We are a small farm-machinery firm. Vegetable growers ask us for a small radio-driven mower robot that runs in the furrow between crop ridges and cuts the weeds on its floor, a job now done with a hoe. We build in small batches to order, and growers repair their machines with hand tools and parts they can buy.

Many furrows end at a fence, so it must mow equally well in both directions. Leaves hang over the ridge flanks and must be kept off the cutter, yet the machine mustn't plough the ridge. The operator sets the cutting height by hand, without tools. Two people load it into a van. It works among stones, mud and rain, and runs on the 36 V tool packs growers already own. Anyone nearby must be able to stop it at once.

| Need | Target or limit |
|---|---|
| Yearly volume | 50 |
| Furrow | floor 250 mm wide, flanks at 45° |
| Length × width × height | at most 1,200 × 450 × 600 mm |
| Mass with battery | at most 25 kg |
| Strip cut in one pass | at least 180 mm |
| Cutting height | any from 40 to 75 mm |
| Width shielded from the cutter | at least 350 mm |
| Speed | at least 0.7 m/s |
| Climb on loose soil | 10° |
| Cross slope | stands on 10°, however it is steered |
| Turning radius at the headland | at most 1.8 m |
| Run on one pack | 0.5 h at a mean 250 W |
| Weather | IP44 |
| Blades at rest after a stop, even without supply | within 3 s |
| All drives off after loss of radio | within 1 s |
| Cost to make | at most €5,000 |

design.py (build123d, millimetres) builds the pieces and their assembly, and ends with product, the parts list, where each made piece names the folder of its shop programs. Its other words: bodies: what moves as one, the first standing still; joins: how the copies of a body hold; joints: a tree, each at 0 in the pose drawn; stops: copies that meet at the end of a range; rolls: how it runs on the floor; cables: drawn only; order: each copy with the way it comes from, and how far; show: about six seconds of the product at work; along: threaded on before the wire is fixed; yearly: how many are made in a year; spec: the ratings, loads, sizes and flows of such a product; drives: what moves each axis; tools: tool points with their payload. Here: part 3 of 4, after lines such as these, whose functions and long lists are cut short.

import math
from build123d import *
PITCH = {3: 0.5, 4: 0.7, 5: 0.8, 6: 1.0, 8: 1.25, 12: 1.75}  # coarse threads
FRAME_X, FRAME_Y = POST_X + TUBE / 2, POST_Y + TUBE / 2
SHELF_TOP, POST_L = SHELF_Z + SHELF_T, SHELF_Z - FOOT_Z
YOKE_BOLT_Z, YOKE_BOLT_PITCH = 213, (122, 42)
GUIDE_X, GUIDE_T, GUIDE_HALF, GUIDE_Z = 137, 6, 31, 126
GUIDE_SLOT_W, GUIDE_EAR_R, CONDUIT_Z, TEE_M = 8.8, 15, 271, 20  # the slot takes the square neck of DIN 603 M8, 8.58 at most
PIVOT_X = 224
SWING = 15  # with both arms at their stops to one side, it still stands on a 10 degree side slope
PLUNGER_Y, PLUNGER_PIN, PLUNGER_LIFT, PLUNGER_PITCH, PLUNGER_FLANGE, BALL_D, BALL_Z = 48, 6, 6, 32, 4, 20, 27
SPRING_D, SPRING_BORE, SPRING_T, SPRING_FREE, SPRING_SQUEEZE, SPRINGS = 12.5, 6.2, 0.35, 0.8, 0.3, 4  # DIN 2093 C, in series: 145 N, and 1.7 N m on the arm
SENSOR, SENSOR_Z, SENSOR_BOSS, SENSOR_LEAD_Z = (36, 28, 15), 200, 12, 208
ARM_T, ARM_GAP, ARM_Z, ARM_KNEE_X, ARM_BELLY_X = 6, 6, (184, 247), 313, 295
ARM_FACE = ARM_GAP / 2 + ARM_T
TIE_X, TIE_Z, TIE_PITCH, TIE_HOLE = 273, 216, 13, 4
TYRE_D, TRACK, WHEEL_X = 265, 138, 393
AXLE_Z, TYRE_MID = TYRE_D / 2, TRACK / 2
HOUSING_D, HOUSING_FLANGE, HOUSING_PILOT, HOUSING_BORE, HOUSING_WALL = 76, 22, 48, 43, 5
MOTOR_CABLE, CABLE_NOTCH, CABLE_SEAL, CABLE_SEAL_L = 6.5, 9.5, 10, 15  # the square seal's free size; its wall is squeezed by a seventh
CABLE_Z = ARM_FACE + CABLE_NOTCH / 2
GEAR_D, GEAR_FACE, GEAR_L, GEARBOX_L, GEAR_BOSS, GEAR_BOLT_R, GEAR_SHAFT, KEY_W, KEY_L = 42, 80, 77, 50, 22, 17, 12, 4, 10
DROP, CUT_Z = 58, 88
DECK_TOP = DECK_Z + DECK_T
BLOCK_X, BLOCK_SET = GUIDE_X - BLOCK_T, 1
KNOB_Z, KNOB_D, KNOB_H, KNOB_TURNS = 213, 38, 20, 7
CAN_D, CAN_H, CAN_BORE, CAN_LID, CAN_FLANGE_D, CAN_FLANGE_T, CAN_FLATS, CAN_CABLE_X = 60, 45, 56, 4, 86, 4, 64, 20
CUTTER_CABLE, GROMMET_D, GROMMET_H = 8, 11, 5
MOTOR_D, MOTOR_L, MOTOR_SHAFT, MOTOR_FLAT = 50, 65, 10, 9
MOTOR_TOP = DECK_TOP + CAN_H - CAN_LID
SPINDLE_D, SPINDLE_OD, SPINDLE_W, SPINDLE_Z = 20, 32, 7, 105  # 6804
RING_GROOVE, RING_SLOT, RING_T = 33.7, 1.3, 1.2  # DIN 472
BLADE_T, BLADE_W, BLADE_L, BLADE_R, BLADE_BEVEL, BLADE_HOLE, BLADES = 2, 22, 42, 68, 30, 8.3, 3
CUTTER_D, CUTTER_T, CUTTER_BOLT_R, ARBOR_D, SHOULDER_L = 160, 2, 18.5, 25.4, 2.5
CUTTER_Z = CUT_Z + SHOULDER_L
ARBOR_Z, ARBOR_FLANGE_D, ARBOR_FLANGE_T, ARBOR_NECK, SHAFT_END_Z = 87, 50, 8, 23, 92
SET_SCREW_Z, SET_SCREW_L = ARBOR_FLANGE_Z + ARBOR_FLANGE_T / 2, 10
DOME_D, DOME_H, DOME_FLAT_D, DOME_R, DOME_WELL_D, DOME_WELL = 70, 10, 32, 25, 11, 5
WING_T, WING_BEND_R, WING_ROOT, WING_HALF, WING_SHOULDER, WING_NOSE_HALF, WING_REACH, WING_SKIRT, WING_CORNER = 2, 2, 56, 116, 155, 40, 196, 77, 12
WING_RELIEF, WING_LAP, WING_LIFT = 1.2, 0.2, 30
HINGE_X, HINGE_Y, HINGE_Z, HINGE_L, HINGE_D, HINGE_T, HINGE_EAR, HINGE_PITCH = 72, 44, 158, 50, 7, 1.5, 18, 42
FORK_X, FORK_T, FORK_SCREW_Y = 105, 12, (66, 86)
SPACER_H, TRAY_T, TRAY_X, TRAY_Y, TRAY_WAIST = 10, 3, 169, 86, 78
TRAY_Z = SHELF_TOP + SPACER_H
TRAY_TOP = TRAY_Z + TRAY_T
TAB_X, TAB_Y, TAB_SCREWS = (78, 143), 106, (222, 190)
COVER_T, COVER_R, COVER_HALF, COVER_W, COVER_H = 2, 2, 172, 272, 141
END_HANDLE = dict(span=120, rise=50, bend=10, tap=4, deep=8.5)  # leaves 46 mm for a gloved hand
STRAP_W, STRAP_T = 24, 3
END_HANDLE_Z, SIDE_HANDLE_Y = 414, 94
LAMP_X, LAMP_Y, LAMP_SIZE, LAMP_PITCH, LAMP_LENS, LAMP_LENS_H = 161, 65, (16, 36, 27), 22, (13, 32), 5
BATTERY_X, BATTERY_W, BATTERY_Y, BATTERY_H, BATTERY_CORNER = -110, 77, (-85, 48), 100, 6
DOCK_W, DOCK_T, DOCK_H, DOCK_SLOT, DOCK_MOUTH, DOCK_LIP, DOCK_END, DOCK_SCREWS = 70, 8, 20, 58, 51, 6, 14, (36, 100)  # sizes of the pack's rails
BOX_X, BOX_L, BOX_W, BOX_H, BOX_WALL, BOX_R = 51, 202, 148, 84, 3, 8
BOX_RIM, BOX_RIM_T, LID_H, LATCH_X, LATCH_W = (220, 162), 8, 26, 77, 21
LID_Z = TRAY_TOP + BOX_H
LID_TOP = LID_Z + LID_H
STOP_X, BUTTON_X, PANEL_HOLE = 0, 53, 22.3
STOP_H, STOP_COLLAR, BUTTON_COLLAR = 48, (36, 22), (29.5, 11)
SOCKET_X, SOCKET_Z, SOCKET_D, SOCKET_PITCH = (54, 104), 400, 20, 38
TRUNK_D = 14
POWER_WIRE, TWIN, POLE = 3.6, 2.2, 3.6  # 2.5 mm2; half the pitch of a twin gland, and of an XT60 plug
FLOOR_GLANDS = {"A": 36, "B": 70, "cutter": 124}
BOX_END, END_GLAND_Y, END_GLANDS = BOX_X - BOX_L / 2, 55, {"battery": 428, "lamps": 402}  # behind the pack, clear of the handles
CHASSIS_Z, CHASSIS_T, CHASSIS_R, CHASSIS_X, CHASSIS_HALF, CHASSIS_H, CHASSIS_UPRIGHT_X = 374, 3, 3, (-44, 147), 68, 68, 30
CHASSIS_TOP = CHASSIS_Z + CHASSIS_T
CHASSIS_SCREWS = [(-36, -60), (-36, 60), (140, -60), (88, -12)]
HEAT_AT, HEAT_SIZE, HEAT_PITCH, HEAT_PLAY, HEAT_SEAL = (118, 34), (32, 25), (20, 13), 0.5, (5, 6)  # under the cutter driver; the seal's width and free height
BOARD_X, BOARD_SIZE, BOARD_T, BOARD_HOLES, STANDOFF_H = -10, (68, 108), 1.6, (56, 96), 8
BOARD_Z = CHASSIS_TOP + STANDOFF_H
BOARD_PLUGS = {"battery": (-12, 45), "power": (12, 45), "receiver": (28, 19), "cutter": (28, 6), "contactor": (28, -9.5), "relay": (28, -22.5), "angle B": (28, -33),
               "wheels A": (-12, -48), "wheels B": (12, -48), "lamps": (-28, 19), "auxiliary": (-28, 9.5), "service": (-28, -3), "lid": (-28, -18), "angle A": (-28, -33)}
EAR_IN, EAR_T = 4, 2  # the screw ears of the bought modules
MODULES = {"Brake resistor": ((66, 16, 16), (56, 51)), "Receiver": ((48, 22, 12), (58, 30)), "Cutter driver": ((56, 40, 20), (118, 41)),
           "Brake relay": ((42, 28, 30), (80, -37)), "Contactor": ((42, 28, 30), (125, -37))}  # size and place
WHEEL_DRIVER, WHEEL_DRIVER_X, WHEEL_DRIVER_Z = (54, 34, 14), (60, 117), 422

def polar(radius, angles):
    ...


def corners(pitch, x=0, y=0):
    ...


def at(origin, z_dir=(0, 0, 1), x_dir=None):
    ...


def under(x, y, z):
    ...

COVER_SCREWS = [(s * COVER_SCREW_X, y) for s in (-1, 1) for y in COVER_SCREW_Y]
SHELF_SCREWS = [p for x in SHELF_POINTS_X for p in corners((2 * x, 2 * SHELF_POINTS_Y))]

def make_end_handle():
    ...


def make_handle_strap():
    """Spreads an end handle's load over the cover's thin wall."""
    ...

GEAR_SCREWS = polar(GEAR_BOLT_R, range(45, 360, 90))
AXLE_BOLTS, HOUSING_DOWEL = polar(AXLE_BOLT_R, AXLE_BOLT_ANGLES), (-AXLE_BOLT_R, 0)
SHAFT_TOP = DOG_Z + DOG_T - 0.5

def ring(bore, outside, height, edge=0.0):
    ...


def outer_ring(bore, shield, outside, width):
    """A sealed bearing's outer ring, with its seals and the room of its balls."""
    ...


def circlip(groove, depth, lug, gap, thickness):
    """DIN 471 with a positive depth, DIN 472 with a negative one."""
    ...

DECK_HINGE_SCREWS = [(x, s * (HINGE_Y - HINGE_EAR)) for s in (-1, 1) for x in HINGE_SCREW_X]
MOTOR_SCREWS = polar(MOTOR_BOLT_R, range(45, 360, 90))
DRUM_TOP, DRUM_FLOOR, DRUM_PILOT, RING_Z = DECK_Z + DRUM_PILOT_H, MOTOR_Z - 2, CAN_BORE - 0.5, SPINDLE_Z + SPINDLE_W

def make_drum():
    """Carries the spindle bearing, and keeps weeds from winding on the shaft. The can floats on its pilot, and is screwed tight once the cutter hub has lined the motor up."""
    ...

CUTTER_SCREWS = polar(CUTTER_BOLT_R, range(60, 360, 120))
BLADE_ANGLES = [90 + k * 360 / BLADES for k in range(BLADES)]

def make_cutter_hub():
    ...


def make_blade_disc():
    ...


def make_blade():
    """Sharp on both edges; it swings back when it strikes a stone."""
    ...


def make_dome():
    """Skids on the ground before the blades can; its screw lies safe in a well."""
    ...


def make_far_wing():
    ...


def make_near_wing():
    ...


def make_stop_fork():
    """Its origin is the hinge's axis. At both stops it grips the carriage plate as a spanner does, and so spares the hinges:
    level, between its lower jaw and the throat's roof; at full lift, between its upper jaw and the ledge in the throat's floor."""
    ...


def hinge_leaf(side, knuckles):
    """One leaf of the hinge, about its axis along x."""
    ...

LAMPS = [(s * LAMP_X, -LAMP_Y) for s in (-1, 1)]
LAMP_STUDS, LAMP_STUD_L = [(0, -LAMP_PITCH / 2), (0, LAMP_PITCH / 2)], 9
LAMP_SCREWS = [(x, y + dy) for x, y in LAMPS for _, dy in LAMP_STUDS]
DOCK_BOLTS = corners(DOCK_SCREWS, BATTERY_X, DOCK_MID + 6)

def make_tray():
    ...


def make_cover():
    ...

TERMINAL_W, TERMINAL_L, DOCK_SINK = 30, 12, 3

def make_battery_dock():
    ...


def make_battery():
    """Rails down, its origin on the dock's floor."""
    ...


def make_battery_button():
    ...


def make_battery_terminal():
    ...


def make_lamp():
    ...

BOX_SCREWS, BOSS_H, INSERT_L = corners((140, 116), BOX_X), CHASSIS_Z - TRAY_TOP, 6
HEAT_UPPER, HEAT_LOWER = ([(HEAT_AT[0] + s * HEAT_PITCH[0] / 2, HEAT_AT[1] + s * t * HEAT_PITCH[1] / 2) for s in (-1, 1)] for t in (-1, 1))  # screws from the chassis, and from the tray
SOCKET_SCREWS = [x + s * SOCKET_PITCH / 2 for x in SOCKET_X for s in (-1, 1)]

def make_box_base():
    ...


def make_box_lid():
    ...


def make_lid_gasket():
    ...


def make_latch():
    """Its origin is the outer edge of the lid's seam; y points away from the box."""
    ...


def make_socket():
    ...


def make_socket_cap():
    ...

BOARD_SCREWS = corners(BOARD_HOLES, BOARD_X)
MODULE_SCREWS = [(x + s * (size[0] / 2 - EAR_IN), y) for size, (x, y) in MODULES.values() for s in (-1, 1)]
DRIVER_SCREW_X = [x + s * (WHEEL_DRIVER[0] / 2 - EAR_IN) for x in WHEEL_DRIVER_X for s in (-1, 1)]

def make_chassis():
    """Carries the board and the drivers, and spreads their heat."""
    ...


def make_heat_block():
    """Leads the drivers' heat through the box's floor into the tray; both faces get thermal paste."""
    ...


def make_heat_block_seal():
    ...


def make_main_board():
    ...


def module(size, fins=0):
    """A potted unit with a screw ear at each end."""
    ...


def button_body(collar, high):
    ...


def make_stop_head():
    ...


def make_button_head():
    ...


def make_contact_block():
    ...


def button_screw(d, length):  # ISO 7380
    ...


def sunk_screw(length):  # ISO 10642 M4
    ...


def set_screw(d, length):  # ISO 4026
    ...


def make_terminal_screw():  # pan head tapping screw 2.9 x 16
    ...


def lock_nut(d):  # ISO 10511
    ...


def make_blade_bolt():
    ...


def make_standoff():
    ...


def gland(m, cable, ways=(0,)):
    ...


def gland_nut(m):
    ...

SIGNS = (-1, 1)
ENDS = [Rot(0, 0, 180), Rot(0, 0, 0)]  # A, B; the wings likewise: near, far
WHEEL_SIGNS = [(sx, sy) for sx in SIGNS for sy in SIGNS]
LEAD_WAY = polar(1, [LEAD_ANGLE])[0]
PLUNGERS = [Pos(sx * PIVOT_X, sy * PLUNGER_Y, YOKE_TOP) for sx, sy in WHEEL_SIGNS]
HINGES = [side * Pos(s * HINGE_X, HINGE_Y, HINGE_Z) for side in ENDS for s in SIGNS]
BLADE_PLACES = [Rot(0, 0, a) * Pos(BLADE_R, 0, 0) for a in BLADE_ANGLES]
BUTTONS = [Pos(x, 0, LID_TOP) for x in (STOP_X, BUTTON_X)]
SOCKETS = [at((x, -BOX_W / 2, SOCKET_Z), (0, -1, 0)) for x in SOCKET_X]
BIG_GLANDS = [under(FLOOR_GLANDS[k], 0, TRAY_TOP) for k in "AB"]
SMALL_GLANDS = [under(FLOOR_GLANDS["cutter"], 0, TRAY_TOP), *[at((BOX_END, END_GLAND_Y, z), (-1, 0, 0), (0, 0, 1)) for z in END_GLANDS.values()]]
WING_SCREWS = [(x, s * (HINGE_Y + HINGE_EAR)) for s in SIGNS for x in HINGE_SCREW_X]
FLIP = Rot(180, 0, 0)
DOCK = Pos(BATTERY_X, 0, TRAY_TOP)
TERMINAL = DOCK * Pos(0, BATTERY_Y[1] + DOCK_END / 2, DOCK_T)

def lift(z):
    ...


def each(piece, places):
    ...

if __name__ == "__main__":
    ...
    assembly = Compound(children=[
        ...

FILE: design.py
        make_drum(),  # Drum-1
        lift(SPINDLE_Z) * ring(SPINDLE_D, 23.8, SPINDLE_W, 0.3),  # Spindle bearing inner-1
        lift(SPINDLE_Z) * outer_ring(23.9, 28.4, SPINDLE_OD, SPINDLE_W),  # Spindle bearing outer-1
        lift(RING_Z) * circlip(RING_GROOVE, -3, -4.6, 6.6, RING_T),  # Spindle circlip-1
        make_cutter_hub(),  # Cutter hub-1
        at((MOTOR_FLAT - MOTOR_SHAFT / 2 + SET_SCREW_L, 0, SET_SCREW_Z), (1, 0, 0)) * set_screw(4, SET_SCREW_L),  # Set screw-1
        lift(CUTTER_Z) * make_blade_disc(),  # Blade disc-1
        *each(button_screw(5, 10), [under(*p, CUTTER_Z) for p in CUTTER_SCREWS]),  # Disc screw
        *each(make_blade(), [p * lift(CUT_Z) for p in BLADE_PLACES]),  # Blade
        *each(make_blade_bolt(), [p * lift(CUTTER_Z) * FLIP for p in BLADE_PLACES]),  # Blade bolt
        *each(lock_nut(6), [p * lift(CUTTER_Z + CUTTER_T) for p in BLADE_PLACES]),  # Blade nut
        lift(ARBOR_Z - DOME_H) * make_dome(),  # Dome-1
        under(0, 0, ARBOR_Z - DOME_H + DOME_WELL) * button_screw(5, 20),  # Dome screw-1
        ENDS[0] * lift(DECK_TOP - WING_T) * make_near_wing(),  # Near wing-1
        ENDS[1] * lift(DECK_TOP - WING_T) * make_far_wing(),  # Far wing-1
        *each(hinge_leaf(-1, [(-20, 10), (20, 10)]), HINGES),  # Hinge fixed leaf
        *each(hinge_leaf(1, [(0, 29.6)]), HINGES),  # Hinge moving leaf
        *each(button_screw(4, 6), [Pos(*p, DECK_TOP + HINGE_T) for p in DECK_HINGE_SCREWS]),  # Hinge screw
        *each(button_screw(4, 10), [Pos(*p, DECK_TOP + HINGE_T) for p in WING_SCREWS]),  # Wing screw
        *each(lock_nut(4), [under(*p, DECK_TOP - WING_T) for p in WING_SCREWS]),  # Wing nut
        *each(make_stop_fork(), [at((FORK_X - s * FORK_T / 2, s * HINGE_Y, HINGE_Z), (s, 0, 0), (0, s, 0)) for s in SIGNS]),  # Stop fork
        *each(button_screw(4, 10), [Pos(FORK_X, s * y, DECK_TOP) for s in SIGNS for y in FORK_SCREW_Y]),  # Fork screw
        *each(ring(5.3, 10, SPACER_H), [Pos(*p, SHELF_TOP) for p in corners(TAB_SCREWS)]),  # Tray spacer
        lift(TRAY_Z) * make_tray(),  # Tray-1
        *each(button_screw(5, 20), [Pos(*p, TRAY_TOP) for p in corners(TAB_SCREWS)]),  # Tray screw
        *each(make_lamp(), [Pos(*p, TRAY_TOP) for p in LAMPS]),  # Lamp
        *each(lock_nut(3), [under(*p, TRAY_Z) for p in LAMP_SCREWS]),  # Lamp nut
        DOCK * make_battery_dock(),  # Battery dock-1

        *each(button_screw(4, 16), [Pos(*p, TRAY_TOP + DOCK_T - DOCK_SINK) for p in DOCK_BOLTS]),  # Dock screw
        *each(lock_nut(4), [under(*p, TRAY_Z) for p in DOCK_BOLTS]),  # Dock nut
        TERMINAL * make_battery_terminal(),  # Battery terminal-1
        *each(make_terminal_screw(), [TERMINAL * Pos(s * 10, 0, 10) for s in SIGNS]),  # Terminal screw
        DOCK * lift(DOCK_T) * make_battery(),  # Battery-1
        DOCK * lift(DOCK_T) * make_battery_button(),  # Battery button-1
        lift(TRAY_TOP) * make_box_base(),  # Box base-1
        lift(LID_Z) * make_lid_gasket(),  # Lid gasket-1
        lift(LID_Z) * make_box_lid(),  # Box lid-1
        *each(make_latch(), [Pos(BOX_X + s * LATCH_X, 0, LID_Z) * side * Pos(0, BOX_RIM[1] / 2, 0) for side in ENDS for s in SIGNS]),  # Box latch
        *each(gland(20, TRUNK_D), BIG_GLANDS),  # Trunk gland
        *each(gland_nut(20), [p * lift(-BOX_WALL) * FLIP for p in BIG_GLANDS]),  # Trunk gland nut
        SMALL_GLANDS[0] * gland(16, CUTTER_CABLE),  # Cable gland-1
        *each(gland(16, POWER_WIRE, (-TWIN, TWIN)), SMALL_GLANDS[1:]),  # Twin gland
        *each(gland_nut(16), [p * lift(-BOX_WALL) * FLIP for p in SMALL_GLANDS]),  # Cable gland nut
        *each(make_socket(), SOCKETS),  # Socket
        *each(make_socket_cap(), SOCKETS),  # Socket cap
        *each(button_screw(3, 10), [at((x, -BOX_W / 2 - 2, SOCKET_Z), (0, -1, 0)) for x in SOCKET_SCREWS]),  # Socket screw
        *each(lock_nut(3), [at((x, BOX_WALL - BOX_W / 2, SOCKET_Z), (0, 1, 0)) for x in SOCKET_SCREWS]),  # Socket nut
        lift(CHASSIS_Z) * make_chassis(),  # Chassis-1
        *each(button_screw(4, 8), [Pos(*p, CHASSIS_TOP) for p in CHASSIS_SCREWS]),  # Chassis screw
        *each(button_screw(4, 8), [under(*p, TRAY_Z) for p in BOX_SCREWS]),  # Box screw
        lift(TRAY_TOP) * make_heat_block(),  # Heat block-1
        Pos(*HEAT_AT, TRAY_TOP + BOX_WALL) * make_heat_block_seal(),  # Heat block seal-1
        *each(sunk_screw(10), [Pos(*p, CHASSIS_TOP) for p in HEAT_UPPER]),  # Heat block upper screw
        *each(button_screw(4, 10), [under(*p, TRAY_Z) for p in HEAT_LOWER]),  # Heat block lower screw
        *each(make_standoff(), [Pos(*p, CHASSIS_TOP) for p in BOARD_SCREWS]),  # Standoff
        Pos(BOARD_X, 0, BOARD_Z) * make_main_board(),  # Main board-1
        *each(button_screw(3, 6), [Pos(*p, BOARD_Z + BOARD_T) for p in BOARD_SCREWS]),  # Board screw
        Pos(*MODULES["Brake resistor"][1], CHASSIS_TOP) * module(MODULES["Brake resistor"][0], 3),  # Brake resistor-1
        Pos(*MODULES["Brake relay"][1], CHASSIS_TOP) * module(MODULES["Brake relay"][0]),  # Brake relay-1
        Pos(*MODULES["Cutter driver"][1], CHASSIS_TOP) * module(MODULES["Cutter driver"][0], 4),  # Cutter driver-1
        Pos(*MODULES["Contactor"][1], CHASSIS_TOP) * module(MODULES["Contactor"][0]),  # Contactor-1
        Pos(*MODULES["Receiver"][1], CHASSIS_TOP) * module(MODULES["Receiver"][0]),  # Receiver-1
        *each(button_screw(3, 6), [Pos(*p, CHASSIS_TOP + EAR_T) for p in MODULE_SCREWS]),  # Module screw
        *each(module(WHEEL_DRIVER, 2), [at((x, CHASSIS_HALF - CHASSIS_T, WHEEL_DRIVER_Z), (0, -1, 0)) for x in WHEEL_DRIVER_X]),  # Wheel driver
        *each(button_screw(3, 6), [at((x, CHASSIS_HALF - CHASSIS_T - EAR_T, WHEEL_DRIVER_Z), (0, -1, 0)) for x in DRIVER_SCREW_X]),  # Driver screw
        BUTTONS[0] * button_body(*STOP_COLLAR),  # Stop button body-1
        BUTTONS[0] * make_stop_head(),  # Stop button head-1
        BUTTONS[0] * make_contact_block(),  # Stop button contacts-1
        BUTTONS[1] * button_body(*BUTTON_COLLAR),  # Start button body-1
        BUTTONS[1] * make_button_head(),  # Start button head-1
        BUTTONS[1] * make_contact_block(),  # Start button contacts-1
        *each(ring(22, 29, 6), [p * lift(-BOX_WALL - 6) for p in BUTTONS]),  # Button nut
        lift(SHELF_TOP) * make_cover(),  # Cover-1
        *each(button_screw(4, 8), [Pos(*p, SHELF_TOP + COVER_T) for p in COVER_SCREWS]),  # Cover screw
        *each(make_end_handle(), [end * at((COVER_HALF, 0, END_HANDLE_Z), (1, 0, 0)) for end in ENDS]),  # End handle
        *each(make_handle_strap(), [end * at((COVER_HALF - COVER_T, 0, END_HANDLE_Z), (-1, 0, 0)) for end in ENDS]),  # Handle strap
        *each(button_screw(4, 12), [end * at((COVER_HALF - COVER_T - STRAP_T, s * END_HANDLE["span"] / 2, END_HANDLE_Z), (-1, 0, 0)) for end in ENDS for s in SIGNS]),  # End handle screw
    ])


# ---------------------------------------------------------------- product
def copies(name, count, group=0):
    """The names of the group-th run of count copies."""
    return [f"{name}-{group * count + k + 1}" for k in range(count)]


def one(name, index=0):
    return f"{name}-{index + 1}"


def put(what, way=None, travel=40):
    return {"put": [what] if isinstance(what, str) else what, **({"from": list(way), "travel": travel} if way else {})}


def made(name, material, finish, taps=()):
    return {name: {"folder": name.lower().replace(" ", "_"), "material": material, "finish": finish, **({"threads": list(taps)} if taps else {})}}


def bought(name, what, material=None, finish=None, grams=None, threads=()):
    more = {"material": material, "finish": finish, "grams": grams, "threads": list(threads)}
    return {name: {"bought": what, **{k: v for k, v in more.items() if v}}}


def thread(d, start, end, male=False):
    return {"male": male, "d": d, "pitch": PITCH.get(d, 1.5), "from": list(start), "to": list(end)}


def tapped(d, points, top, bottom):
    return [thread(d, (*p, top), (*p, bottom)) for p in points]


ABOVE, BELOW, NEAR, FAR, LEFT, RIGHT = (0, 0, 1), (0, 0, -1), (0, -1, 0), (0, 1, 0), (-1, 0, 0), (1, 0, 0)
END_NAMES, SIDE_NAMES = "AB", ("near", "far")
CORNER_NAMES = [f"{e} {s}" for e in END_NAMES for s in SIDE_NAMES]
ALU, ALU_SHEET, ALU_TUBE, RIM_NYLON = "aluminium 6061-T6", "aluminium 5052-H32", "aluminium 6063-T6", "PA6-GF30"
STAINLESS, STAINLESS_BAR, BLADE_STEEL, ACETAL = "stainless steel 304", "stainless steel 303", "stainless steel 420", "acetal (POM)"
GEARMOTOR = "flat brushless planetary gear motor 42 x 77 mm, 36 V, 30 W, 50:1, 60 rpm, 3.5 N m, Hall sensors"
CUTTER_MOTOR = "brushless outrunner motor 5065, 140 KV, 36 V, 300 W, 0.6 N m, Hall sensors, shaft 10"
PLUNGER = "flanged index plunger, pin 6, travel 6, ball knob 20, with rest position"
WHEEL_BEARING, SPINDLE_BEARING = "ball bearing 6810-2RS C3, 50 x 65 x 7", "ball bearing 6804-2RS, 20 x 32 x 7"
HINGE = "butt hinge 50 x 44 x 1.5, stainless, 2 screws a leaf"
BATTERY, SOCKET = "lithium-ion tool battery 36 V, 4 Ah, with protection and thermistor", "flanged panel socket 20 mm, 4 pins, IP67, with flange gasket and rubber cap"
STOP_BUTTON, START_BUTTON = "mushroom emergency stop switch 22 mm, head 40, twist to release, 2 NC, 10 A, IP65", "raised push button 22 mm, momentary, 1 NO, 10 A, IP65"
BUTTON_THREAD = [thread(22, (0, 0, -0.5), (0, 0, -13), True)]
STANDARD = {"ISO4762 M5x10": ["Rail screw"], "ISO4762 M5x16": ["Block screw"], "ISO4762 M5x20": ["Yoke bolt"], "ISO4762 M5x25": ["Axle bolt"], "ISO4762 M4x10": ["Plunger screw"],
            "ISO4762 M4x16": ["Can screw"], "ISO10642 M4x12": ["Gearmotor screw"], "ISO10642 M4x10": ["Motor screw", "Heat block upper screw"], "ISO4026 M4x10": ["Set screw"],
            "ISO4026 M6x35": ["Damper stud"], "ISO7380 M5x10": ["Disc screw"], "ISO7380 M5x12": ["Side handle screw"], "ISO7380 M5x16": ["Hub screw"], "ISO7380 M5x20": ["Tray screw", "Dome screw"],
            "ISO7380 M4x6": ["Hinge screw", "Shelf screw", "Cheek screw"], "ISO7380 M4x8": ["Cover screw", "Chassis screw", "Box screw"],
            "ISO7380 M4x10": ["Wing screw", "Fork screw", "Rim screw", "Heat block lower screw"],
            "ISO7380 M4x12": ["End handle screw"], "ISO7380 M4x16": ["Dock screw"], "ISO7380 M3x6": ["Board screw", "Module screw", "Driver screw", "Sensor screw"],
            "ISO7380 M3x10": ["Socket screw"], "TAPPING 2.9x16": ["Terminal screw"], "ISO10511 M3": ["Socket nut", "Lamp nut"], "ISO10511 M4": ["Wing nut", "Dock nut"], "ISO7040 M5": ["Yoke nut"],
            "ISO7040 M6": ["Blade nut", "Damper nut"], "ISO7040 M12": ["King pin nut"], "ISO7089 M5": ["Hub washer"], "ISO7089 M12": ["King pin washer"],
            "ISO2338 5x28": ["Axle dowel"], "ISO2338 8x14": ["Stop pin"], "ISO2338 8x20": ["Guide pin"]}

PIECES = {
    **made("Shelf", ALU, "aluminium"), **made("Top rail", ALU_TUBE, "aluminium"), **made("Post", ALU_TUBE, "aluminium"), **made("Foot", ALU_SHEET, "aluminium"),
    **made("End plate", ALU, "aluminium"), **made("Guide plate", ALU, "aluminium"), **made("Cheek", ALU, "aluminium"), **made("Accessory rail", ALU_TUBE, "aluminium"),
    **made("Side handle", STAINLESS, "polished stainless steel"), **made("End handle", STAINLESS, "polished stainless steel"),
    **made("Yoke back", ALU, "aluminium"), **made("Yoke top", ALU, "aluminium"), **made("Yoke bottom", ALU, "aluminium"),
    **made("King pin", STAINLESS_BAR, "stainless steel"), **made("Pivot tube", ALU, "aluminium"), **made("Index plate", ALU, "aluminium"), **made("Stop plate", ALU, "aluminium"),
    **made("Pillar", ALU, "aluminium"), **made("Arm plate", ALU, "aluminium"), **made("Axle spacer", ALU, "aluminium"),
    **made("Motor housing", ALU, "#74777a anodised aluminium"), **made("Wheel hub", ALU, "aluminium"), **made("Bearing spacer", ALU, "aluminium"), **made("Drive dog", ALU, "aluminium"),
    **made("Rim half", RIM_NYLON, "#565a48 plastic"), **made("Hub cover", "PA12", "#565a48 plastic"),
    **made("Carriage plate", ALU, "aluminium"), **made("Slide block", ACETAL, "#45484a plastic"), **made("Motor can", ALU, "aluminium"), **made("Drum", ALU, "aluminium"),
    **made("Cutter hub", STAINLESS_BAR, "stainless steel"), **made("Blade disc", STAINLESS, "stainless steel"), **made("Blade", BLADE_STEEL, "stainless steel"),
    **made("Dome", ALU, "aluminium"), **made("Near wing", STAINLESS, "stainless steel"), **made("Far wing", STAINLESS, "stainless steel"), **made("Stop fork", ALU, "aluminium"),
    **made("Handle strap", ALU_SHEET, "aluminium"), **made("Tray", ALU_SHEET, "aluminium"), **made("Cover", ALU_SHEET, "white paint"), **made("Battery dock", "PA12", "black plastic"), **made("Chassis", ALU_SHEET, "aluminium"),
    **made("Heat block", ALU, "aluminium"), **made("Main board", "FR4", "green"),
    **{name: {"bought": size, "finish": "stainless steel"} for size, names in STANDARD.items() for name in names},
    **bought("Tyre", "puncture-proof barrow tyre 4.10/3.50-4, 265 x 88, polyurethane foam", "foam", "#f58a0c rubber", 850),
    **bought("Gearmotor", GEARMOTOR, "steel", "steel", 480, tapped(4, GEAR_SCREWS, GEAR_FACE, GEAR_FACE - 8)),
    **bought("Gearmotor shaft", GEARMOTOR, "steel C45", "steel", 35, tapped(5, [(0, 0)], SHAFT_TOP, SHAFT_TOP - 13)),
    **bought("Key", "round-ended shaft key 4 x 4 x 10, C45", "steel C45", "steel", 1.1),
    **bought("Wheel bearing inner", WHEEL_BEARING, "bearing steel", "ground steel", 20), **bought("Wheel bearing outer", WHEEL_BEARING, "bearing steel", "ground steel", 32),
    **bought("Spindle bearing inner", SPINDLE_BEARING, "bearing steel", "ground steel", 7), **bought("Spindle bearing outer", SPINDLE_BEARING, "bearing steel", "ground steel", 11),
    **bought("Lip seal", "rotary shaft seal 55 x 65 x 8, type AS, nbr", "rubber NBR", "black rubber", 12),
    **bought("Wheel circlip", "shaft circlip DIN 471 50 x 2, groove 47 x 2.15", "spring steel", "blackened steel", 10),
    **bought("Spindle circlip", "bore circlip DIN 472 32 x 1.2, groove 33.7 x 1.3, stainless", "stainless spring steel 301", "stainless steel", 2.2),
    **bought("Wheel cable seal", "slit square cable grommet 10 x 10 x 15, for 6.5 mm", "rubber EPDM", "black rubber", 1.2),
    **bought("Motor grommet", "sealing grommet with strain relief, for an 11 mm hole and a 4 mm wall, grips 7 to 9 mm, IP67", "rubber EPDM", "black rubber", 0.8),
    **bought("Friction washer", "friction washer 6.4 x 18 x 1.5, resin-bonded lining", "phenolic laminate", "brown plastic", 0.6),
    **bought("Damper washer", "large washer ISO7093 M6, 18 x 1.6, stainless", "stainless steel", "stainless steel", 2.8),
    **bought("Damper spring", "disc spring DIN 2093 C, 12.5 x 6.2 x 0.35, 151 N, stainless", "stainless spring steel 301", "stainless steel", 0.25),
    **bought("Angle sensor", "Hall position sensor for a magnet, 20 mm stroke, 5 V, analogue, potted, with 3-core lead, IP67", "PBT-GF30", "black plastic", 14),
    **bought("Sensor magnet", "MAGNET 6x5", finish="nickel"),
    **bought("Heat block seal", "hollow sealing strip 5 x 6, EPDM, self-adhesive", "rubber EPDM", "black rubber", 2.5),
    **bought("Pivot bush", "flanged plain bush 16 x 18 x 17, flange 24, plastic", "filled pa6 with solid lubricant", "dark grey plastic", 1.6),
    **bought("Plunger body", PLUNGER, "stainless steel", "stainless steel", 30), **bought("Plunger pin", PLUNGER, "steel pin with a pa6 knob", "black plastic", 14),
    **bought("Cable tie", "cable tie 2.5 x 100, black", "pa6", "black plastic", 0.3),
    **bought("Slot nut", "T-slot nut for profile, slot 6, M5, steel", "zinc steel", "zinc steel", 2.3, tapped(5, [(0, 0)], -0.3, -5.5)),
    **bought("Conduit tee", "cable splitter tee with plug-in leads, M20 x 1.5 stem, nylon, IP67", "pa6", "black plastic", 14, [thread(TEE_M, (0, 0, 0), (0, 0, -GUIDE_T - 7), True)]),
    **bought("Clamp bolt", "carriage bolt M8 x 30, DIN 603, stainless", "stainless steel", "stainless steel", 20, [thread(8, (0, 0, -8), (0, 0, -30), True)]),
    **bought("Bolt keeper", "push-on retaining washer 8 x 15 x 1.3", "stainless steel", "stainless steel", 0.4),
    **bought("Clamp knob", "fluted clamping knob 38, M8 bush", "pa6", "black plastic", 20, tapped(8, [(0, 0)], 0, 14)),
    **bought("Cutter motor", CUTTER_MOTOR, "steel and copper", "black", 290, tapped(4, MOTOR_SCREWS, MOTOR_TOP, MOTOR_TOP - 8)),
    **bought("Cutter rotor", CUTTER_MOTOR, "steel", "steel", 190, tapped(5, [(0, 0)], SHAFT_END_Z, SHAFT_END_Z + 13)),
    **bought("Blade bolt", "low-head shoulder screw 8 x 2.5, M6, 12.9, zinc flake", "steel", "zinc steel", 7, [thread(6, (0, 0, -1), (0, 0, -10), True)]),
    **bought("Hinge fixed leaf", HINGE, "stainless steel", "stainless steel", 16), **bought("Hinge moving leaf", HINGE, "stainless steel", "stainless steel", 14),
    **bought("Tray spacer", "aluminium spacer 5.3 x 10 x 10", "aluminium", "aluminium", 1.5),
    **bought("Lamp", "LED marker lamp 36 x 16 x 27, amber, 10 to 48 V, 0.5 W, IP67", "PC", "#e8820c plastic", 16, [thread(3, (*p, 0), (*p, -LAMP_STUD_L), True) for p in LAMP_STUDS]),
    **bought("Battery", BATTERY, "PC-ABS", "#1c1d22 plastic", 1000), **bought("Battery button", BATTERY, "acetal (POM)", "#d8d6c8 plastic", 4),
    **bought("Battery terminal", "terminal block for 36 V tool battery, 2 blades, 40 A", "PA6-GF30", "black plastic", 9),
    **bought("Box base", "enclosure base 220 x 162 x 84, IP65, with brass inserts, supplied machined", "ASA", "#bdbdb8 plastic", 340,
             [*tapped(4, CHASSIS_SCREWS, BOSS_H, BOSS_H - INSERT_L), *tapped(4, BOX_SCREWS, 0, INSERT_L)]),
    **bought("Box lid", "enclosure lid 220 x 162 x 26, IP65, supplied machined", "ASA", "#bdbdb8 plastic", 190),
    **bought("Lid gasket", "enclosure gasket 3 x 2, EPDM", "rubber EPDM", "black rubber", 5), **bought("Box latch", "enclosure latch clip 21", "acetal (POM)", "#b2b2aa plastic", 7),
    **bought("Trunk gland", "dome cable gland M20 x 1.5, polyamide, IP68", "pa6", "black plastic", 13, [thread(20, (0, 0, 0), (0, 0, -9), True)]),
    **bought("Cable gland", "dome cable gland M16 x 1.5, polyamide, IP68", "pa6", "black plastic", 8, [thread(16, (0, 0, 0), (0, 0, -9), True)]),
    **bought("Twin gland", "dome cable gland M16 x 1.5, polyamide, IP68, seal with two holes for 3 to 4 mm", "pa6", "black plastic", 8, [thread(16, (0, 0, 0), (0, 0, -9), True)]),
    **bought("Trunk gland nut", "locknut M20 x 1.5, nylon", "pa6", "black plastic", 2, tapped(20, [(0, 0)], 0, 6)),
    **bought("Cable gland nut", "locknut M16 x 1.5, nylon", "pa6", "black plastic", 1.3, tapped(16, [(0, 0)], 0, 5)),
    **bought("Tee nut", "locknut M20 x 1.5, nylon", "pa6", "black plastic", 2, tapped(TEE_M, [(0, 0)], 0, 6)),
    **bought("Socket", SOCKET, "zinc", "nickel", 28), **bought("Socket cap", SOCKET, "rubber EPDM", "#2e2e34 rubber", 4),
    **bought("Standoff", "brass board standoff M3 x 8 with 6 mm stud", "brass", "brass", 1.7, [thread(3, (0, 0, 0), (0, 0, -6), True), *tapped(3, [(0, 0)], STANDOFF_H, STANDOFF_H - 6)]),
    **bought("Brake relay", "DC changeover relay 40 A at 48 V, coil 36 V 2 W", "PBT-GF30", "black plastic", 55),
    **bought("Brake resistor", "aluminium-housed wirewound resistor 1 ohm, rated 50 W, 500 J a pulse", "aluminium", "gold anodised aluminium", 32),
    **bought("Cutter driver", "brushless motor driver 36 V, 25 A, Hall inputs, with brake", "aluminium", "aluminium", 80),
    **bought("Wheel driver", "two-channel brushless motor driver 36 V, 2 x 5 A, Hall inputs, speed outputs, with brake", "aluminium", "aluminium", 45),
    **bought("Contactor", "DC contactor 40 A, coil 36 V 2 W, with auxiliary contact", "PBT-GF30", "black plastic", 55), **bought("Receiver", "radio receiver 2.4 GHz, 8 channels, 5 V, fail-safe", "ABS", "black plastic", 14),
    **bought("Stop button body", STOP_BUTTON, "pa6", "black plastic", 14, BUTTON_THREAD), **bought("Stop button head", STOP_BUTTON, "pa6", "red plastic", 14),
    **bought("Stop button contacts", STOP_BUTTON, "pa6", "grey plastic", 28),
    **bought("Start button body", START_BUTTON, "pa6", "black plastic", 14, BUTTON_THREAD), **bought("Start button head", START_BUTTON, "pa6", "#3c4658 plastic", 4),
    **bought("Start button contacts", START_BUTTON, "pa6", "grey plastic", 16),
    **bought("Button nut", "fixing ring M22 x 1.5", "pa6", "grey plastic", 4, tapped(22, [(0, 0)], 0, 6)),
}
for name in ("Wheel circlip", "Spindle circlip", "Cable tie", "Damper spring"):
    PIECES[name]["flexible"] = True


def every(counts, group=0):
    return [copy for name, count in counts.items() for copy in copies(name, count, group)]


BODIES = {
    "frame": ["Shelf-1"],
    **{f"arm {END_NAMES[e]}": every({"Pivot tube": 1, "Pivot bush": 2, "Index plate": 1, "Stop plate": 1, "Pillar": 2, "Arm plate": 2, "Axle spacer": 1, "Cable tie": 1, "Motor housing": 2,
                                     "Gearmotor": 2, "Gearmotor screw": 8, "Axle bolt": 6, "Axle dowel": 1, "Wheel cable seal": 2, "Wheel bearing inner": 4, "Bearing spacer": 2, "Wheel circlip": 2,
                                     "Sensor magnet": 1, "Damper stud": 1, "Friction washer": 1, "Damper washer": 2, "Damper spring": SPRINGS, "Damper nut": 1}, e) for e in range(2)},
    **{f"wheel {n}": every({"Wheel hub": 1, "Wheel bearing outer": 2, "Lip seal": 1, "Rim half": 2, "Rim screw": 6, "Tyre": 1, "Gearmotor shaft": 1, "Key": 1, "Drive dog": 1, "Hub cover": 1,
                            "Hub washer": 1, "Hub screw": 1}, w) for w, n in enumerate(CORNER_NAMES)},
    **{f"plunger {n}": [one("Plunger pin", w)] for w, n in enumerate(CORNER_NAMES)},
    "carriage": every({"Carriage plate": 1, "Slide block": 2, "Guide pin": 4, "Clamp bolt": 2, "Bolt keeper": 2, "Block screw": 4, "Motor can": 1, "Cutter motor": 1, "Motor screw": 4, "Motor grommet": 1,
                       "Can screw": 4, "Drum": 1, "Spindle bearing outer": 1, "Spindle circlip": 1, "Hinge fixed leaf": 4, "Hinge screw": 8}),
    **{f"knob {END_NAMES[e]}": [one("Clamp knob", e)] for e in range(2)},
    "cutter": every({"Cutter rotor": 1, "Cutter hub": 1, "Spindle bearing inner": 1, "Set screw": 1, "Blade disc": 1, "Disc screw": 3, "Blade bolt": 3, "Blade nut": 3, "Dome": 1, "Dome screw": 1}),
    **{f"blade {k + 1}": [one("Blade", k)] for k in range(BLADES)},
    **{f"{n} wing": [f"{n.title()} wing-1", *every({"Hinge moving leaf": 2, "Wing screw": 4, "Wing nut": 4, "Stop fork": 1, "Fork screw": 2}, s)] for s, n in enumerate(SIDE_NAMES)},
    "stop button": ["Stop button head-1"], "start button": ["Start button head-1"],
}

# All welds are TIG fillets, made in a jig. Index plate and stop plate are welded on the arm's side only, clear of the yoke.
JOINS = [
    *[[c, "Shelf-1", "weld"] for c in copies("Top rail", 2) + copies("Post", 4)],
    *[[one("Post", w), other, "weld"] for w in range(4) for other in (one("Top rail", w % 2), one("Foot", w // 2), one("End plate", w // 2), one("Cheek", w))],
    *[[one("Cheek", w), one("Guide plate", w // 2), "weld"] for w in range(4)],
    *[[one(a, e), one(b, e), "weld"] for e in range(2) for a, b in (("Guide plate", "Foot"), ("Yoke top", "Yoke back"), ("Yoke bottom", "Yoke back"), ("Index plate", "Pivot tube"), ("Stop plate", "Pivot tube"))],
    *[[one(a, w), one(b, w // 2), "weld"] for w in range(4) for a, b in (("Arm plate", "Pivot tube"), ("Arm plate", "Index plate"), ("Arm plate", "Stop plate"), ("Arm plate", "Axle spacer"),
                                                                         ("Pillar", "Index plate"), ("Pillar", "Stop plate"))],
    *[[one(a, w), one(b, w // 2), "press"] for w in range(4) for a, b in (("Stop pin", "Yoke bottom"), ("Pivot bush", "Pivot tube"), ("Guide pin", "Slide block"))],
    *[[one("Wheel bearing outer", k), one("Wheel hub", k // 2), "press"] for k in range(8)],
    *[[one(a, w), one(b, w), how] for w in range(4) for a, b, how in (("Lip seal", "Wheel hub", "press"), ("Wheel cable seal", "Motor housing", "press"), ("Wheel circlip", "Motor housing", "snap"))],
    *[[one("Cable tie", e), one("Arm plate", 2 * e), "tie"] for e in range(2)],
    *[[one("Axle dowel", e), one("Axle spacer", e), "press"] for e in range(2)], *[[one("Sensor magnet", e), one("Stop plate", e), "glue"] for e in range(2)],
    ["Heat block seal-1", "Box base-1", "glue"],
    ["Motor grommet-1", "Motor can-1", "snap"], ["Spindle bearing outer-1", "Drum-1", "press"], ["Spindle circlip-1", "Drum-1", "snap"],
    ["Spindle bearing inner-1", "Cutter hub-1", "glue"],  # retaining compound: the ring finds its place before it sets, so the bearings aren't strained against each other
    ["Battery-1", "Battery dock-1", "snap"],
    *[[one(a, k), one(b, k), "press"] for k in range(2) for a, b in (("Socket cap", "Socket"), ("Bolt keeper", "Clamp bolt"))],
    # Medium threadlocker; the other screws in tapped holes of arms, wheels, carriage and wings get it too, and are listed as threads only
    *[[one("Hub screw", w), one("Gearmotor shaft", w), "glue"] for w in range(4)], *[[one("Damper stud", e), one("Stop plate", e), "glue"] for e in range(2)],
    ["Dome screw-1", "Cutter rotor-1", "glue"], *[[screw, "Cutter hub-1", "glue"] for screw in ["Set screw-1", *copies("Disc screw", 3)]],
    *[[latch, half, "clamp"] for latch in copies("Box latch", 4) for half in ("Box base-1", "Box lid-1")],
]

CLAMPS_OPEN = {f"clamp {e}": 180 for e in END_NAMES}
JOINTS = [
    *[{"name": f"lock {n}", "type": "slide", "on": "frame", "moves": f"plunger {n}", "at": list(PLUNGERS[w].position), "axis": [0, 0, 1], "range": [0, PLUNGER_LIFT]} for w, n in enumerate(CORNER_NAMES)],
    # With its plungers parked, an arm is steered by the difference of its two wheels (3.6 N m rated, 8.3 peak, against 2.7 of friction), in a loop closed by its angle sensor.
    # The damper keeps the angle when the wheels stand.
    *[{"name": f"steer {n}", "type": "hinge", "on": "frame", "moves": f"arm {n}", "at": [SIGNS[e] * PIVOT_X, 0, YOKE_BOLT_Z], "axis": [0, 0, 1], "range": [-SWING, SWING],
       "after": {f"lock {n} {s}": PLUNGER_LIFT for s in SIDE_NAMES}, "holds_by": [one("Friction washer", e), one("Yoke bottom", e)]} for e, n in enumerate(END_NAMES)],
    *[{"name": f"drive {n}", "type": "hinge", "on": f"arm {n[0]}", "moves": f"wheel {n}", "at": [sx * WHEEL_X, sy * TYRE_MID, AXLE_Z], "axis": [0, 1, 0]} for n, (sx, sy) in zip(CORNER_NAMES, WHEEL_SIGNS)],
    {"name": "height", "type": "slide", "on": "frame", "moves": "carriage", "at": [0, 0, KNOB_Z], "axis": [0, 0, 1], "range": [-DROP, 0], "after": CLAMPS_OPEN, "holds_by": ["Slide block-1", "Guide plate-1"]},
    *[{"name": f"clamp {n}", "type": "screw", "on": "carriage", "moves": f"knob {n}", "at": [s * BLOCK_X, 0, KNOB_Z], "axis": [-s, 0, 0], "pitch": PITCH[8],
       "range": [0, KNOB_TURNS * 360], "comes_out": True} for s, n in zip(SIGNS, END_NAMES)],
    {"name": "spindle", "type": "hinge", "on": "carriage", "moves": "cutter", "at": [0, 0, SPINDLE_Z], "axis": [0, 0, -1]},
    *[{"name": f"swing {k + 1}", "type": "hinge", "on": "cutter", "moves": f"blade {k + 1}", "at": [*p, CUT_Z + BLADE_T / 2], "axis": [0, 0, 1], "holds_by": "load"} for k, p in enumerate(polar(BLADE_R, BLADE_ANGLES))],
    *[{"name": f"{n} lift", "type": "hinge", "on": "carriage", "moves": f"{n} wing", "at": [0, s * HINGE_Y, HINGE_Z], "axis": [s, 0, 0], "range": [0, WING_LIFT], "holds_by": "load"} for s, n in zip(SIGNS, SIDE_NAMES)],
    *[{"name": n, "type": "slide", "on": "frame", "moves": f"{n} button", "at": [x, 0, LID_TOP], "axis": [0, 0, -1], "range": [0, travel]} for n, x, travel in (("stop", STOP_X, 5), ("start", BUTTON_X, 4))],
]
STOPS = [
    *[{"joint": f"steer {n}", "at": -s * SWING, "between": [one("Stop plate", e), one("Stop pin", 2 * e + k)]} for e, n in enumerate(END_NAMES) for k, s in enumerate(SIGNS[::-1])],
    {"joint": "height", "at": -DROP, "between": ["Guide pin-1", "Guide plate-1"]}, {"joint": "height", "at": 0, "between": ["Guide pin-2", "Guide plate-1"]},
    *[{"joint": f"{n} lift", "at": angle, "between": [one("Stop fork", s), "Carriage plate-1"]} for s, n in enumerate(SIDE_NAMES) for angle in (0, WING_LIFT)],
]


def frame_steps():
    steps = [put("Shelf-1"), put(copies("Top rail", 2), BELOW), put(copies("Post", 4), BELOW), put(copies("Foot", 2), BELOW)]
    for e, sx in enumerate(SIGNS):
        steps += [put(one("Guide plate", e), (-sx, 0, 0)), put(one("Cheek", 2 * e), NEAR), put(one("Cheek", 2 * e + 1), FAR), put(one("End plate", e), (sx, 0, 0))]
    for s, way in enumerate((NEAR, FAR)):
        nuts = [one("Slot nut", s), one("Slot nut", s + 2)]
        steps += [{"group": f"rail {s + 1}", "steps": [put(one("Accessory rail", s)), put(nuts, way, 50)]}, put(f"@rail {s + 1}", BELOW)]
    steps += [put(copies("Shelf screw", len(SHELF_SCREWS)), ABOVE), *[put(one("Cheek screw", w), (NEAR, FAR)[w % 2]) for w in range(4)],
              put(copies("Rail screw", 4), ABOVE), put(copies("Side handle", 2), ABOVE), put(copies("Side handle screw", 4), BELOW)]
    for e, sx in enumerate(SIGNS):
        steps += [put(one("Conduit tee", e), (sx, 0, 0)), put(one("Tee nut", e), (-sx, 0, 0))]
    return steps


def arm_steps(e):
    out, back, n = (SIGNS[e], 0, 0), (-SIGNS[e], 0, 0), END_NAMES[e]
    sides = (NEAR, FAR) if e else (FAR, NEAR)
    return [
        {"group": f"yoke {n}", "steps": [put(one("Yoke back", e)), put(one("Yoke top", e), ABOVE), put(one("Yoke bottom", e), BELOW), put(copies("Stop pin", 2, e), BELOW, 20),
                                         put(one("Angle sensor", e), out), put(copies("Sensor screw", 2, e), out)]},
        put(f"@yoke {n}", out), put(copies("Yoke bolt", 4, e), out), put(copies("Yoke nut", 4, e), back, 15),
        {"group": f"fork {n}", "steps": [put(one("Pivot tube", e)), put(one("Arm plate", 2 * e), sides[0]), put(one("Axle spacer", e), sides[1]), put(one("Arm plate", 2 * e + 1), sides[1]),
                                         put(one("Stop plate", e), BELOW), put(copies("Pillar", 2, e), ABOVE, 80), put(one("Index plate", e), ABOVE),
                                         put(one("Pivot bush", 2 * e), BELOW), put(one("Pivot bush", 2 * e + 1), ABOVE), put(one("Sensor magnet", e), ABOVE, 10), put(one("Axle dowel", e), NEAR)]},
        put(f"@fork {n}", out, 70), put(one("King pin", e), ABOVE, 120), put(one("King pin washer", e), BELOW), put(one("King pin nut", e), BELOW),
        *[put(copy, BELOW) for copy in (one("Damper stud", e), one("Friction washer", e), one("Damper washer", 2 * e), *copies("Damper spring", SPRINGS, e),
                                        one("Damper washer", 2 * e + 1), one("Damper nut", e))],
        *[put([one("Plunger body", w), one("Plunger pin", w)], ABOVE) for w in (2 * e, 2 * e + 1)], put(copies("Plunger screw", 4, e), ABOVE),
    ]


def drive_steps(w):
    (sx, sy), n = WHEEL_SIGNS[w], CORNER_NAMES[w]
    out, back, lead = (0, sy, 0), (0, -sy, 0), (-sx, 0, 1)
    return [{"group": f"drive {n}", "steps": [put(one("Motor housing", w)), put([one("Gearmotor", w), one("Gearmotor shaft", w)], back, 100), put(copies("Gearmotor screw", 4, w), out),
                                              put(one("Key", w), lead, 10), put(one("Wheel cable seal", w), back, 20)]},
            put(f"@drive {n}", out), put(copies("Axle bolt", len(AXLE_BOLTS), w), out, 60)]


def wheel_steps(w):
    sy, n = WHEEL_SIGNS[w][1], CORNER_NAMES[w]
    out, back = (0, sy, 0), (0, -sy, 0)
    bearing = lambda k: [one("Wheel bearing inner", k), one("Wheel bearing outer", k)]
    return [{"group": f"wheel {n}", "steps": [put(one("Wheel hub", w)), put(bearing(2 * w), back), put(one("Lip seal", w), back), put(one("Bearing spacer", w), out, 60), put(bearing(2 * w + 1), out),
                                              put(one("Rim half", 2 * w), back, 50), put(copies("Rim screw", 3, 2 * w), back), put(one("Tyre", w), out, 90),
                                              put(one("Rim half", 2 * w + 1), out, 50), put(copies("Rim screw", 3, 2 * w + 1), out)]},
            put(f"@wheel {n}", out, 90), *[put(one(name, w), out) for name in ("Wheel circlip", "Drive dog", "Hub cover", "Hub washer", "Hub screw")]]


def carriage_steps():
    steps = []
    for e, sx in enumerate(SIGNS):
        inward = (-sx, 0, 0)
        steps += [{"group": f"slide {END_NAMES[e]}", "steps": [put(one("Slide block", e)), put(copies("Guide pin", 2, e), (sx, 0, 0))]}, put(f"@slide {END_NAMES[e]}", inward),
                  put(one("Clamp bolt", e), (sx, 0, 0), 80), put(one("Bolt keeper", e), inward), put(one("Clamp knob", e), inward)]
    steps += [{"group": "motor", "steps": [put("Motor can-1"), put("Motor grommet-1", ABOVE, 10), put(["Cutter motor-1", "Cutter rotor-1"], BELOW, 60), put(copies("Motor screw", 4), ABOVE)]},
              {"group": "drum", "steps": [put("Drum-1"), put(["Spindle bearing inner-1", "Spindle bearing outer-1"], ABOVE, 60), put("Spindle circlip-1", ABOVE, 60)]},
              {"group": "deck", "steps": [put("Carriage plate-1"), put("@drum", BELOW), put("@motor", ABOVE, 80), put("Cutter hub-1", BELOW, 60), put("Set screw-1", (1, 0, 0)),
                                          put(copies("Can screw", 4), ABOVE), *wing_steps(0), *wing_steps(1)]},
              put("@deck", BELOW, 80), put(copies("Block screw", 4), BELOW)]
    return steps


def wing_steps(s):
    n = SIDE_NAMES[s]
    return [{"group": f"{n} wing", "steps": [put(f"{n.title()} wing-1"), *[put([one("Hinge fixed leaf", k), one("Hinge moving leaf", k)], ABOVE) for k in (2 * s, 2 * s + 1)],
                                             put(copies("Wing screw", 4, s), ABOVE), put(copies("Wing nut", 4, s), BELOW), put(one("Stop fork", s), BELOW), put(copies("Fork screw", 2, s), ABOVE)]},
            put(f"@{n} wing", (NEAR, FAR)[s]), put(copies("Hinge screw", 4, s), ABOVE)]


CUTTER_STEPS = [
    {"group": "disc", "steps": [put("Blade disc-1"), put(copies("Blade", BLADES), BELOW), put(copies("Blade bolt", BLADES), BELOW), put(copies("Blade nut", BLADES), ABOVE)]},
    put("@disc", BELOW, 60), put(copies("Disc screw", 3), BELOW), put("Dome-1", BELOW), put("Dome screw-1", BELOW)]
BOX_STEPS = [
    {"group": "electronics", "steps": [put("Chassis-1"), put("Heat block-1", BELOW), put(copies("Heat block upper screw", 2), ABOVE), put([one(name) for name in MODULES], ABOVE),
                                       put(copies("Module screw", len(MODULE_SCREWS)), ABOVE), put(copies("Wheel driver", 2), ABOVE), put(copies("Driver screw", 4), NEAR),
                                       put(copies("Standoff", 4), ABOVE), put("Main board-1", ABOVE), put(copies("Board screw", 4), ABOVE)]},
    {"group": "box", "steps": [put("Box base-1"), put([*copies("Trunk gland", 2), "Cable gland-1"], BELOW), put([*copies("Trunk gland nut", 2), "Cable gland nut-1"], ABOVE, 90),
                               put("Heat block seal-1", ABOVE, 90)]},
    {"group": "lid", "steps": [put("Box lid-1"), *[put([f"{n} button body-1", f"{n} button head-1"], ABOVE) for n in ("Stop", "Start")], put(copies("Button nut", 2), BELOW),
                               put(["Stop button contacts-1", "Start button contacts-1"], BELOW), put("Lid gasket-1", BELOW)]},
    {"group": "top", "steps": [put("Tray-1"), put("Battery dock-1", ABOVE), put(copies("Dock screw", 4), ABOVE), put(copies("Dock nut", 4), BELOW),
                               put("Battery terminal-1", ABOVE), put(copies("Terminal screw", 2), ABOVE),
                               put(copies("Lamp", 2), ABOVE), put(copies("Lamp nut", 4), BELOW), put("@box", ABOVE), put(copies("Box screw", 4), BELOW),
                               put("@electronics", ABOVE, 90), put(copies("Chassis screw", 4), ABOVE, 90), put(copies("Heat block lower screw", 2), BELOW),
                               put(copies("Twin gland", 2), LEFT), put(["Cable gland nut-2", "Cable gland nut-3"], RIGHT, 10),
                               *[put([one("Socket", k), one("Socket cap", k)], NEAR) for k in range(2)], put(copies("Socket screw", 4), NEAR), put(copies("Socket nut", 4), FAR, 10)]},
    put(copies("Tray spacer", 4), ABOVE), put("@top", ABOVE, 60), put(copies("Tray screw", 4), ABOVE), put("@lid", ABOVE, 60), put(copies("Box latch", 2), NEAR, 10), put(copies("Box latch", 2, 1), FAR, 10)]
ORDER = [
    *frame_steps(), *carriage_steps(), *arm_steps(0), *arm_steps(1), *[step for w in range(4) for step in drive_steps(w)],
    *[step for w in range(4) for step in wheel_steps(w)],
    *BOX_STEPS, {"put": copies("Cable tie", 2), "in_place": "tied"}, *CUTTER_STEPS,
    {"group": "hood", "steps": [put("Cover-1"), *[step for e, sx in enumerate(SIGNS) for step in (put(one("End handle", e), (sx, 0, 0)), put(one("Handle strap", e), (-sx, 0, 0)),
                                                                                                  put(copies("End handle screw", 2, e), (-sx, 0, 0)))]]},
    put("@hood", ABOVE, 170), put(copies("Cover screw", 6), ABOVE, 20), put(["Battery-1", "Battery button-1"], NEAR, 140),
]


def cable(d, colour, *points, body="frame"):
    """Points are (place, way), or (place, way, body) where they leave the frame."""
    return {"d": d, "finish": f"{colour} rubber", "through": [[p[2] if len(p) > 2 else body, list(p[0]), list(p[1])] for p in points]}

def plug(name, dy=0):
    x, y = BOARD_PLUGS[name]
    return BOARD_X + x, y + dy, BOARD_Z + BOARD_T


def terminal(name, dx, dy):
    size, (x, y) = MODULES[name]
    return x + dx, y + dy, CHASSIS_TOP + size[2]


def driver_terminal(k, dx, dz):
    return WHEEL_DRIVER_X[k] + dx, CHASSIS_HALF - CHASSIS_T - WHEEL_DRIVER[2], WHEEL_DRIVER_Z + dz


def arch(d, colour, start, end, top):
    """A lead that rises from one terminal and comes down on another."""
    way = (Vector(end[:2]) - Vector(start[:2])).normalized()
    run = min(top - start[2], top - end[2], math.dist(start[:2], end[:2]) / 2 - 0.5)
    return cable(d, colour, (start, ABOVE), (Vector(*start[:2], top) + way * run, way), (Vector(*end[:2], top) - way * run, way), (end, BELOW))


def wheel_cable(w):
    (sx, sy), arm, face = WHEEL_SIGNS[w], f"arm {CORNER_NAMES[w][0]}", ARM_FACE + MOTOR_CABLE / 2 + 0.5
    inlet = [(WHEEL_X + r * LEAD_WAY[0], CABLE_Z, AXLE_Z + r * LEAD_WAY[1]) for r in (HOUSING_D / 2 + 4, GEAR_D / 2 - 1)]
    tee = GUIDE_X + GUIDE_T + 7
    points = [((tee, 15, CONDUIT_Z), (0, 1, 0)), ((tee, 40, CONDUIT_Z), (0, 1, 0)), ((tee, 64, CONDUIT_Z - 23), (0.1, 0.2, -1)), ((FRAME_X - 2, 77, TIE_Z - 2), (1, 0, -0.1)),
              ((PIVOT_X - 19, 52, TIE_Z + 4), (0.5, -1, 0)), ((PIVOT_X, 23.5, TIE_Z + 1), (1, -0.8, 0), arm), ((PIVOT_X + 31, face, TIE_Z), (1, 0, 0), arm),
              ((TIE_X + 6, face, TIE_Z), (1, 0, 0), arm), ((ARM_KNEE_X + 12, face + 1, TIE_Z - 17), (1, 0, -0.7), arm), (inlet[0], (1, 0, -1), arm), (inlet[1], (1, 0, -1), arm)]
    return cable(MOTOR_CABLE, "black", *[((sx * p[0][0], sy * p[0][1], p[0][2]), (sx * p[1][0], sy * p[1][1], p[1][2]), *p[2:]) for p in points])


def sensor_lead(s):
    return cable(3, "black", ((s * FRAME_X, 0, SENSOR_LEAD_Z), (-s, 0, 0)), ((s * (FRAME_X - 16), 0, SENSOR_LEAD_Z + 20), (-0.2 * s, 0, 1)), ((s * (GUIDE_X + GUIDE_T + 8), 0, CONDUIT_Z - 12), ABOVE))


def in_box(x, y, height):
    return x, y, CHASSIS_TOP + height


def battery_lead(s, colour):
    x, y, z = BATTERY_X + 10 * s, END_GLAND_Y, END_GLANDS["battery"] - TWIN * s
    return cable(POWER_WIRE, colour, ((x, BATTERY_Y[1] + DOCK_END, TRAY_TOP + DOCK_T + 5), FAR), ((x - 4, y + 28, z - 28), ABOVE), ((x + 4, y + 6, z - 2), (1, -0.9, 0.3)),
                 ((WALL_OUT, y, z), RIGHT), ((WALL_IN, y, z), RIGHT), (in_box(-22 - 3 * s, 45 + POLE * s, 32), BELOW), (plug("battery", POLE * s), BELOW))


def lamp_lead(s):
    """Lamp A's runs behind the pack; lamp B's turns back, and lies at the foot of the box's rear wall."""
    y, z, foot = END_GLAND_Y, END_GLANDS["lamps"] - TWIN * s, (BOX_W + 5) / 2
    outside = [((-140, y, z - 8), (-1, 0, -0.3)), ((-LAMP_X, 30, LAMP_Z + 8), (0, -1, -0.3))] if s < 0 else [
        ((WALL_OUT - 11, y + 13, z - 8), (0, 1, -0.6)), ((-66, foot + 3, LAMP_Z + 6), (1, 0, -0.5)), ((-36, foot, LAMP_Z - 3), RIGHT), ((144, foot, LAMP_Z - 3), RIGHT), ((LAMP_X, 56, LAMP_Z), NEAR)]
    return cable(3, "black", (plug("lamps", 1.6 * s), ABOVE), (in_box(-34, 32, 24 - TWIN * s), (0.4, 1, 0.1)), (in_box(-30, 45, 25 - TWIN * s), FAR), ((WALL_IN, y, z), LEFT), ((WALL_OUT, y, z), LEFT),
                 *outside, ((LAMP_X * s, LAMP_END - LAMP_Y, LAMP_Z), NEAR))


GLAND_IN, GLAND_OUT, TEE_X = TRAY_TOP + 7, TRAY_TOP - 27, GUIDE_X - 7
XA, XB, XC = FLOOR_GLANDS.values()
WALL_IN, WALL_OUT = BOX_END + 9, BOX_END - 23
SERVICE_LOOP = [((102, 14, 311), (-1, 0.6, -0.4)), ((82, 46, 296), (0, 1, -0.3)), ((106, 72, 279), (1, 0, -0.45)), ((128, 52, 257), (0, -1, -0.6)),
                ((102, 23, 231), (-1, -0.35, -0.35))]  # pays out as the carriage drops
LID_LOOP = [(in_box(-38, -22, 32), (0, -0.5, 1)), (in_box(-37, -48, 58), (0, -0.3, 1)), (in_box(-35, -25, 82), FAR), (in_box(-30, 18, 82), FAR), (in_box(-24, 36, 64), BELOW),
            (in_box(-22, 16, 42), (0, -1, -0.3)), (in_box(-12, -4, 36), (1, -0.5, 0))]  # 250 long: the lid stands beside the box with its lead plugged in
LAMP_Z, LAMP_END, CONTACTS_Z = TRAY_TOP + 6, LAMP_SIZE[1] / 2, LID_TOP - 47

# Supply rails
#   36 V pack, 4 Ah, 25 A fuse on the main board: red and black leads to J1; from J2, red to the contactor and black to the cutter driver.
#   36 V switched, 14 A rated and 32 A for seconds, through the 40 A contactor and the 40 A brake relay in series: cutter driver (9 A rated, 22 A peak) and, on twin leads of
#     2 x 1.5 mm2, two wheel drivers (1.2 A rated and 2.5 A peak a channel). What the motors give back in braking flows into the pack.
#   36 V control, 2 A fuse: both coils, lamps, auxiliary socket, and the 5 V, 0.5 A regulator for microcontroller, receiver and angle sensors; from that 3.3 V for the accelerometer.
# Loads and inputs
#   Wheel motors A near, A far and their Hall sensors: wheel driver 1, trunk A, tee, one wheel cable each (3 x 0.75 mm2 + 5 signal cores). End B likewise from wheel driver 2.
#     J8 and J9 give each driver PWM, direction and brake, and bring both wheels' speed back.
#   Angle sensors A and B: a lead to the tee, three cores in the trunk, J14 and J15.
#   Cutter motor and its Hall sensors: cutter driver, cutter cable (3 x 1.5 mm2 + 5 signal cores); J6 commands it.
#   Receiver, lamps (Q2) and both sockets: their own plugs on the main board.
#   The lid's and the relay's leads end in latching JST XA plugs, the service socket's in a JST PH, and the other small leads in JST XH.
# Stop circuit, on the lid's four-core lead (J4), the contactor's lead (J3) and the relay's (J5)
#   The start button picks up the brake relay, and the drivers charge through 47 ohm; then Q1 closes the contactor, whose auxiliary contact holds both coils. Nothing restarts by itself.
#   One NC contact of the stop button opens the contactor's coil, the other the relay's: either cuts all drives. The microcontroller reads both, and the rail between the two for a weld.
#   At rest, the relay lays the brake resistor across the drivers, and all motors brake through the drivers' diodes without any supply: 27 A at first, and the blades stand in 2.5 s;
#     on a 10 degree ramp it creeps at under 0.1 m/s. The microcontroller drops both on a loss of radio, with a flat pack, or before the robot can tip:
#     at 20 degrees of pitch or 14 of roll; the angle sensors lower the limit of roll in step with the arms' swing, to 8 with both at their stops to one side.
CABLES = [
    *[wheel_cable(w) for w in range(4)],
    cable(TRUNK_D, "black", (driver_terminal(0, -12, 2), (-0.2, -1, 0)), ((XA, 0, GLAND_IN), BELOW), ((XA, 0, GLAND_OUT), BELOW), ((XA - 2, -3, CONDUIT_Z + 22), (-0.25, 0, -1)),
          ((-22, -8, CONDUIT_Z - 28), (-1, 0, 0)), ((-74, -5, CONDUIT_Z - 20), (-1, 0.05, 0.25)), ((-TEE_X, 0, CONDUIT_Z), (-1, 0, 0.1))),
    cable(TRUNK_D, "black", (driver_terminal(1, -12, 2), (-0.6, -1, 0)), ((XB, 0, GLAND_IN), BELOW), ((XB, 0, GLAND_OUT), BELOW), ((XB - 1, -2, CONDUIT_Z + 44), BELOW), ((XB + 45, -1, CONDUIT_Z - 1), (1, 0.05, 0)),
          ((TEE_X, 0, CONDUIT_Z), (1, 0, 0.1))),
    cable(CUTTER_CABLE, "black", (terminal("Cutter driver", 6, 5), ABOVE), (in_box(XC, 23, 44), NEAR), (in_box(XC, 0, 21), BELOW), ((XC, 0, GLAND_OUT), BELOW), *SERVICE_LOOP,
          ((47, 3, MOTOR_TOP + 32), (-1, -0.15, -0.12), "carriage"), ((CAN_CABLE_X, 0, MOTOR_TOP + CAN_LID + GROMMET_H), BELOW, "carriage"), ((CAN_CABLE_X, 0, MOTOR_TOP - 8), BELOW, "carriage")),
    *[sensor_lead(s) for s in SIGNS],
    *[battery_lead(s, colour) for s, colour in zip(SIGNS, ("red", "black"))],
    arch(POWER_WIRE, "red", plug("power", -POLE), terminal("Contactor", -7, 6), CHASSIS_TOP + 47),
    arch(POWER_WIRE, "black", plug("power", POLE), terminal("Cutter driver", -15, -7), CHASSIS_TOP + 32),
    arch(POWER_WIRE, "red", terminal("Contactor", -4, -2), terminal("Brake relay", 4, -2), CHASSIS_TOP + 44),
    arch(POWER_WIRE, "red", terminal("Brake relay", 8, 9), terminal("Cutter driver", -8, -15), CHASSIS_TOP + 58),
    arch(2.6, "red", terminal("Brake relay", -8, 9), terminal("Brake resistor", 21, -6), CHASSIS_TOP + 64),
    cable(2.6, "black", (terminal("Brake resistor", -21, 0), ABOVE), (in_box(60, 51, 24), RIGHT), (in_box(94, 50, 25), RIGHT), (terminal("Cutter driver", -15, 8), (1, 0, -1))),
    cable(5, "orange", (terminal("Cutter driver", 15, -12), ABOVE), (driver_terminal(1, 14, 0), FAR)),
    cable(5, "orange", (driver_terminal(1, 4, 13), NEAR), (in_box(106, 30, 66), LEFT), (in_box(82, 30, 66), LEFT), (driver_terminal(0, 6, 13), FAR)),
    cable(3, "blue", (plug("contactor"), ABOVE), (in_box(20, -12, 34), (0.15, -0.25, 1)), (in_box(42, -32, 48), (1, -0.7, 0)), (in_box(80, -52, 45), RIGHT), (in_box(106, -49, 43), RIGHT), (terminal("Contactor", -6, -10), BELOW)),
    arch(2, "blue", plug("relay"), terminal("Brake relay", -8, -4), CHASSIS_TOP + 37), arch(2, "grey", plug("receiver"), terminal("Receiver", -8, -4), CHASSIS_TOP + 20),
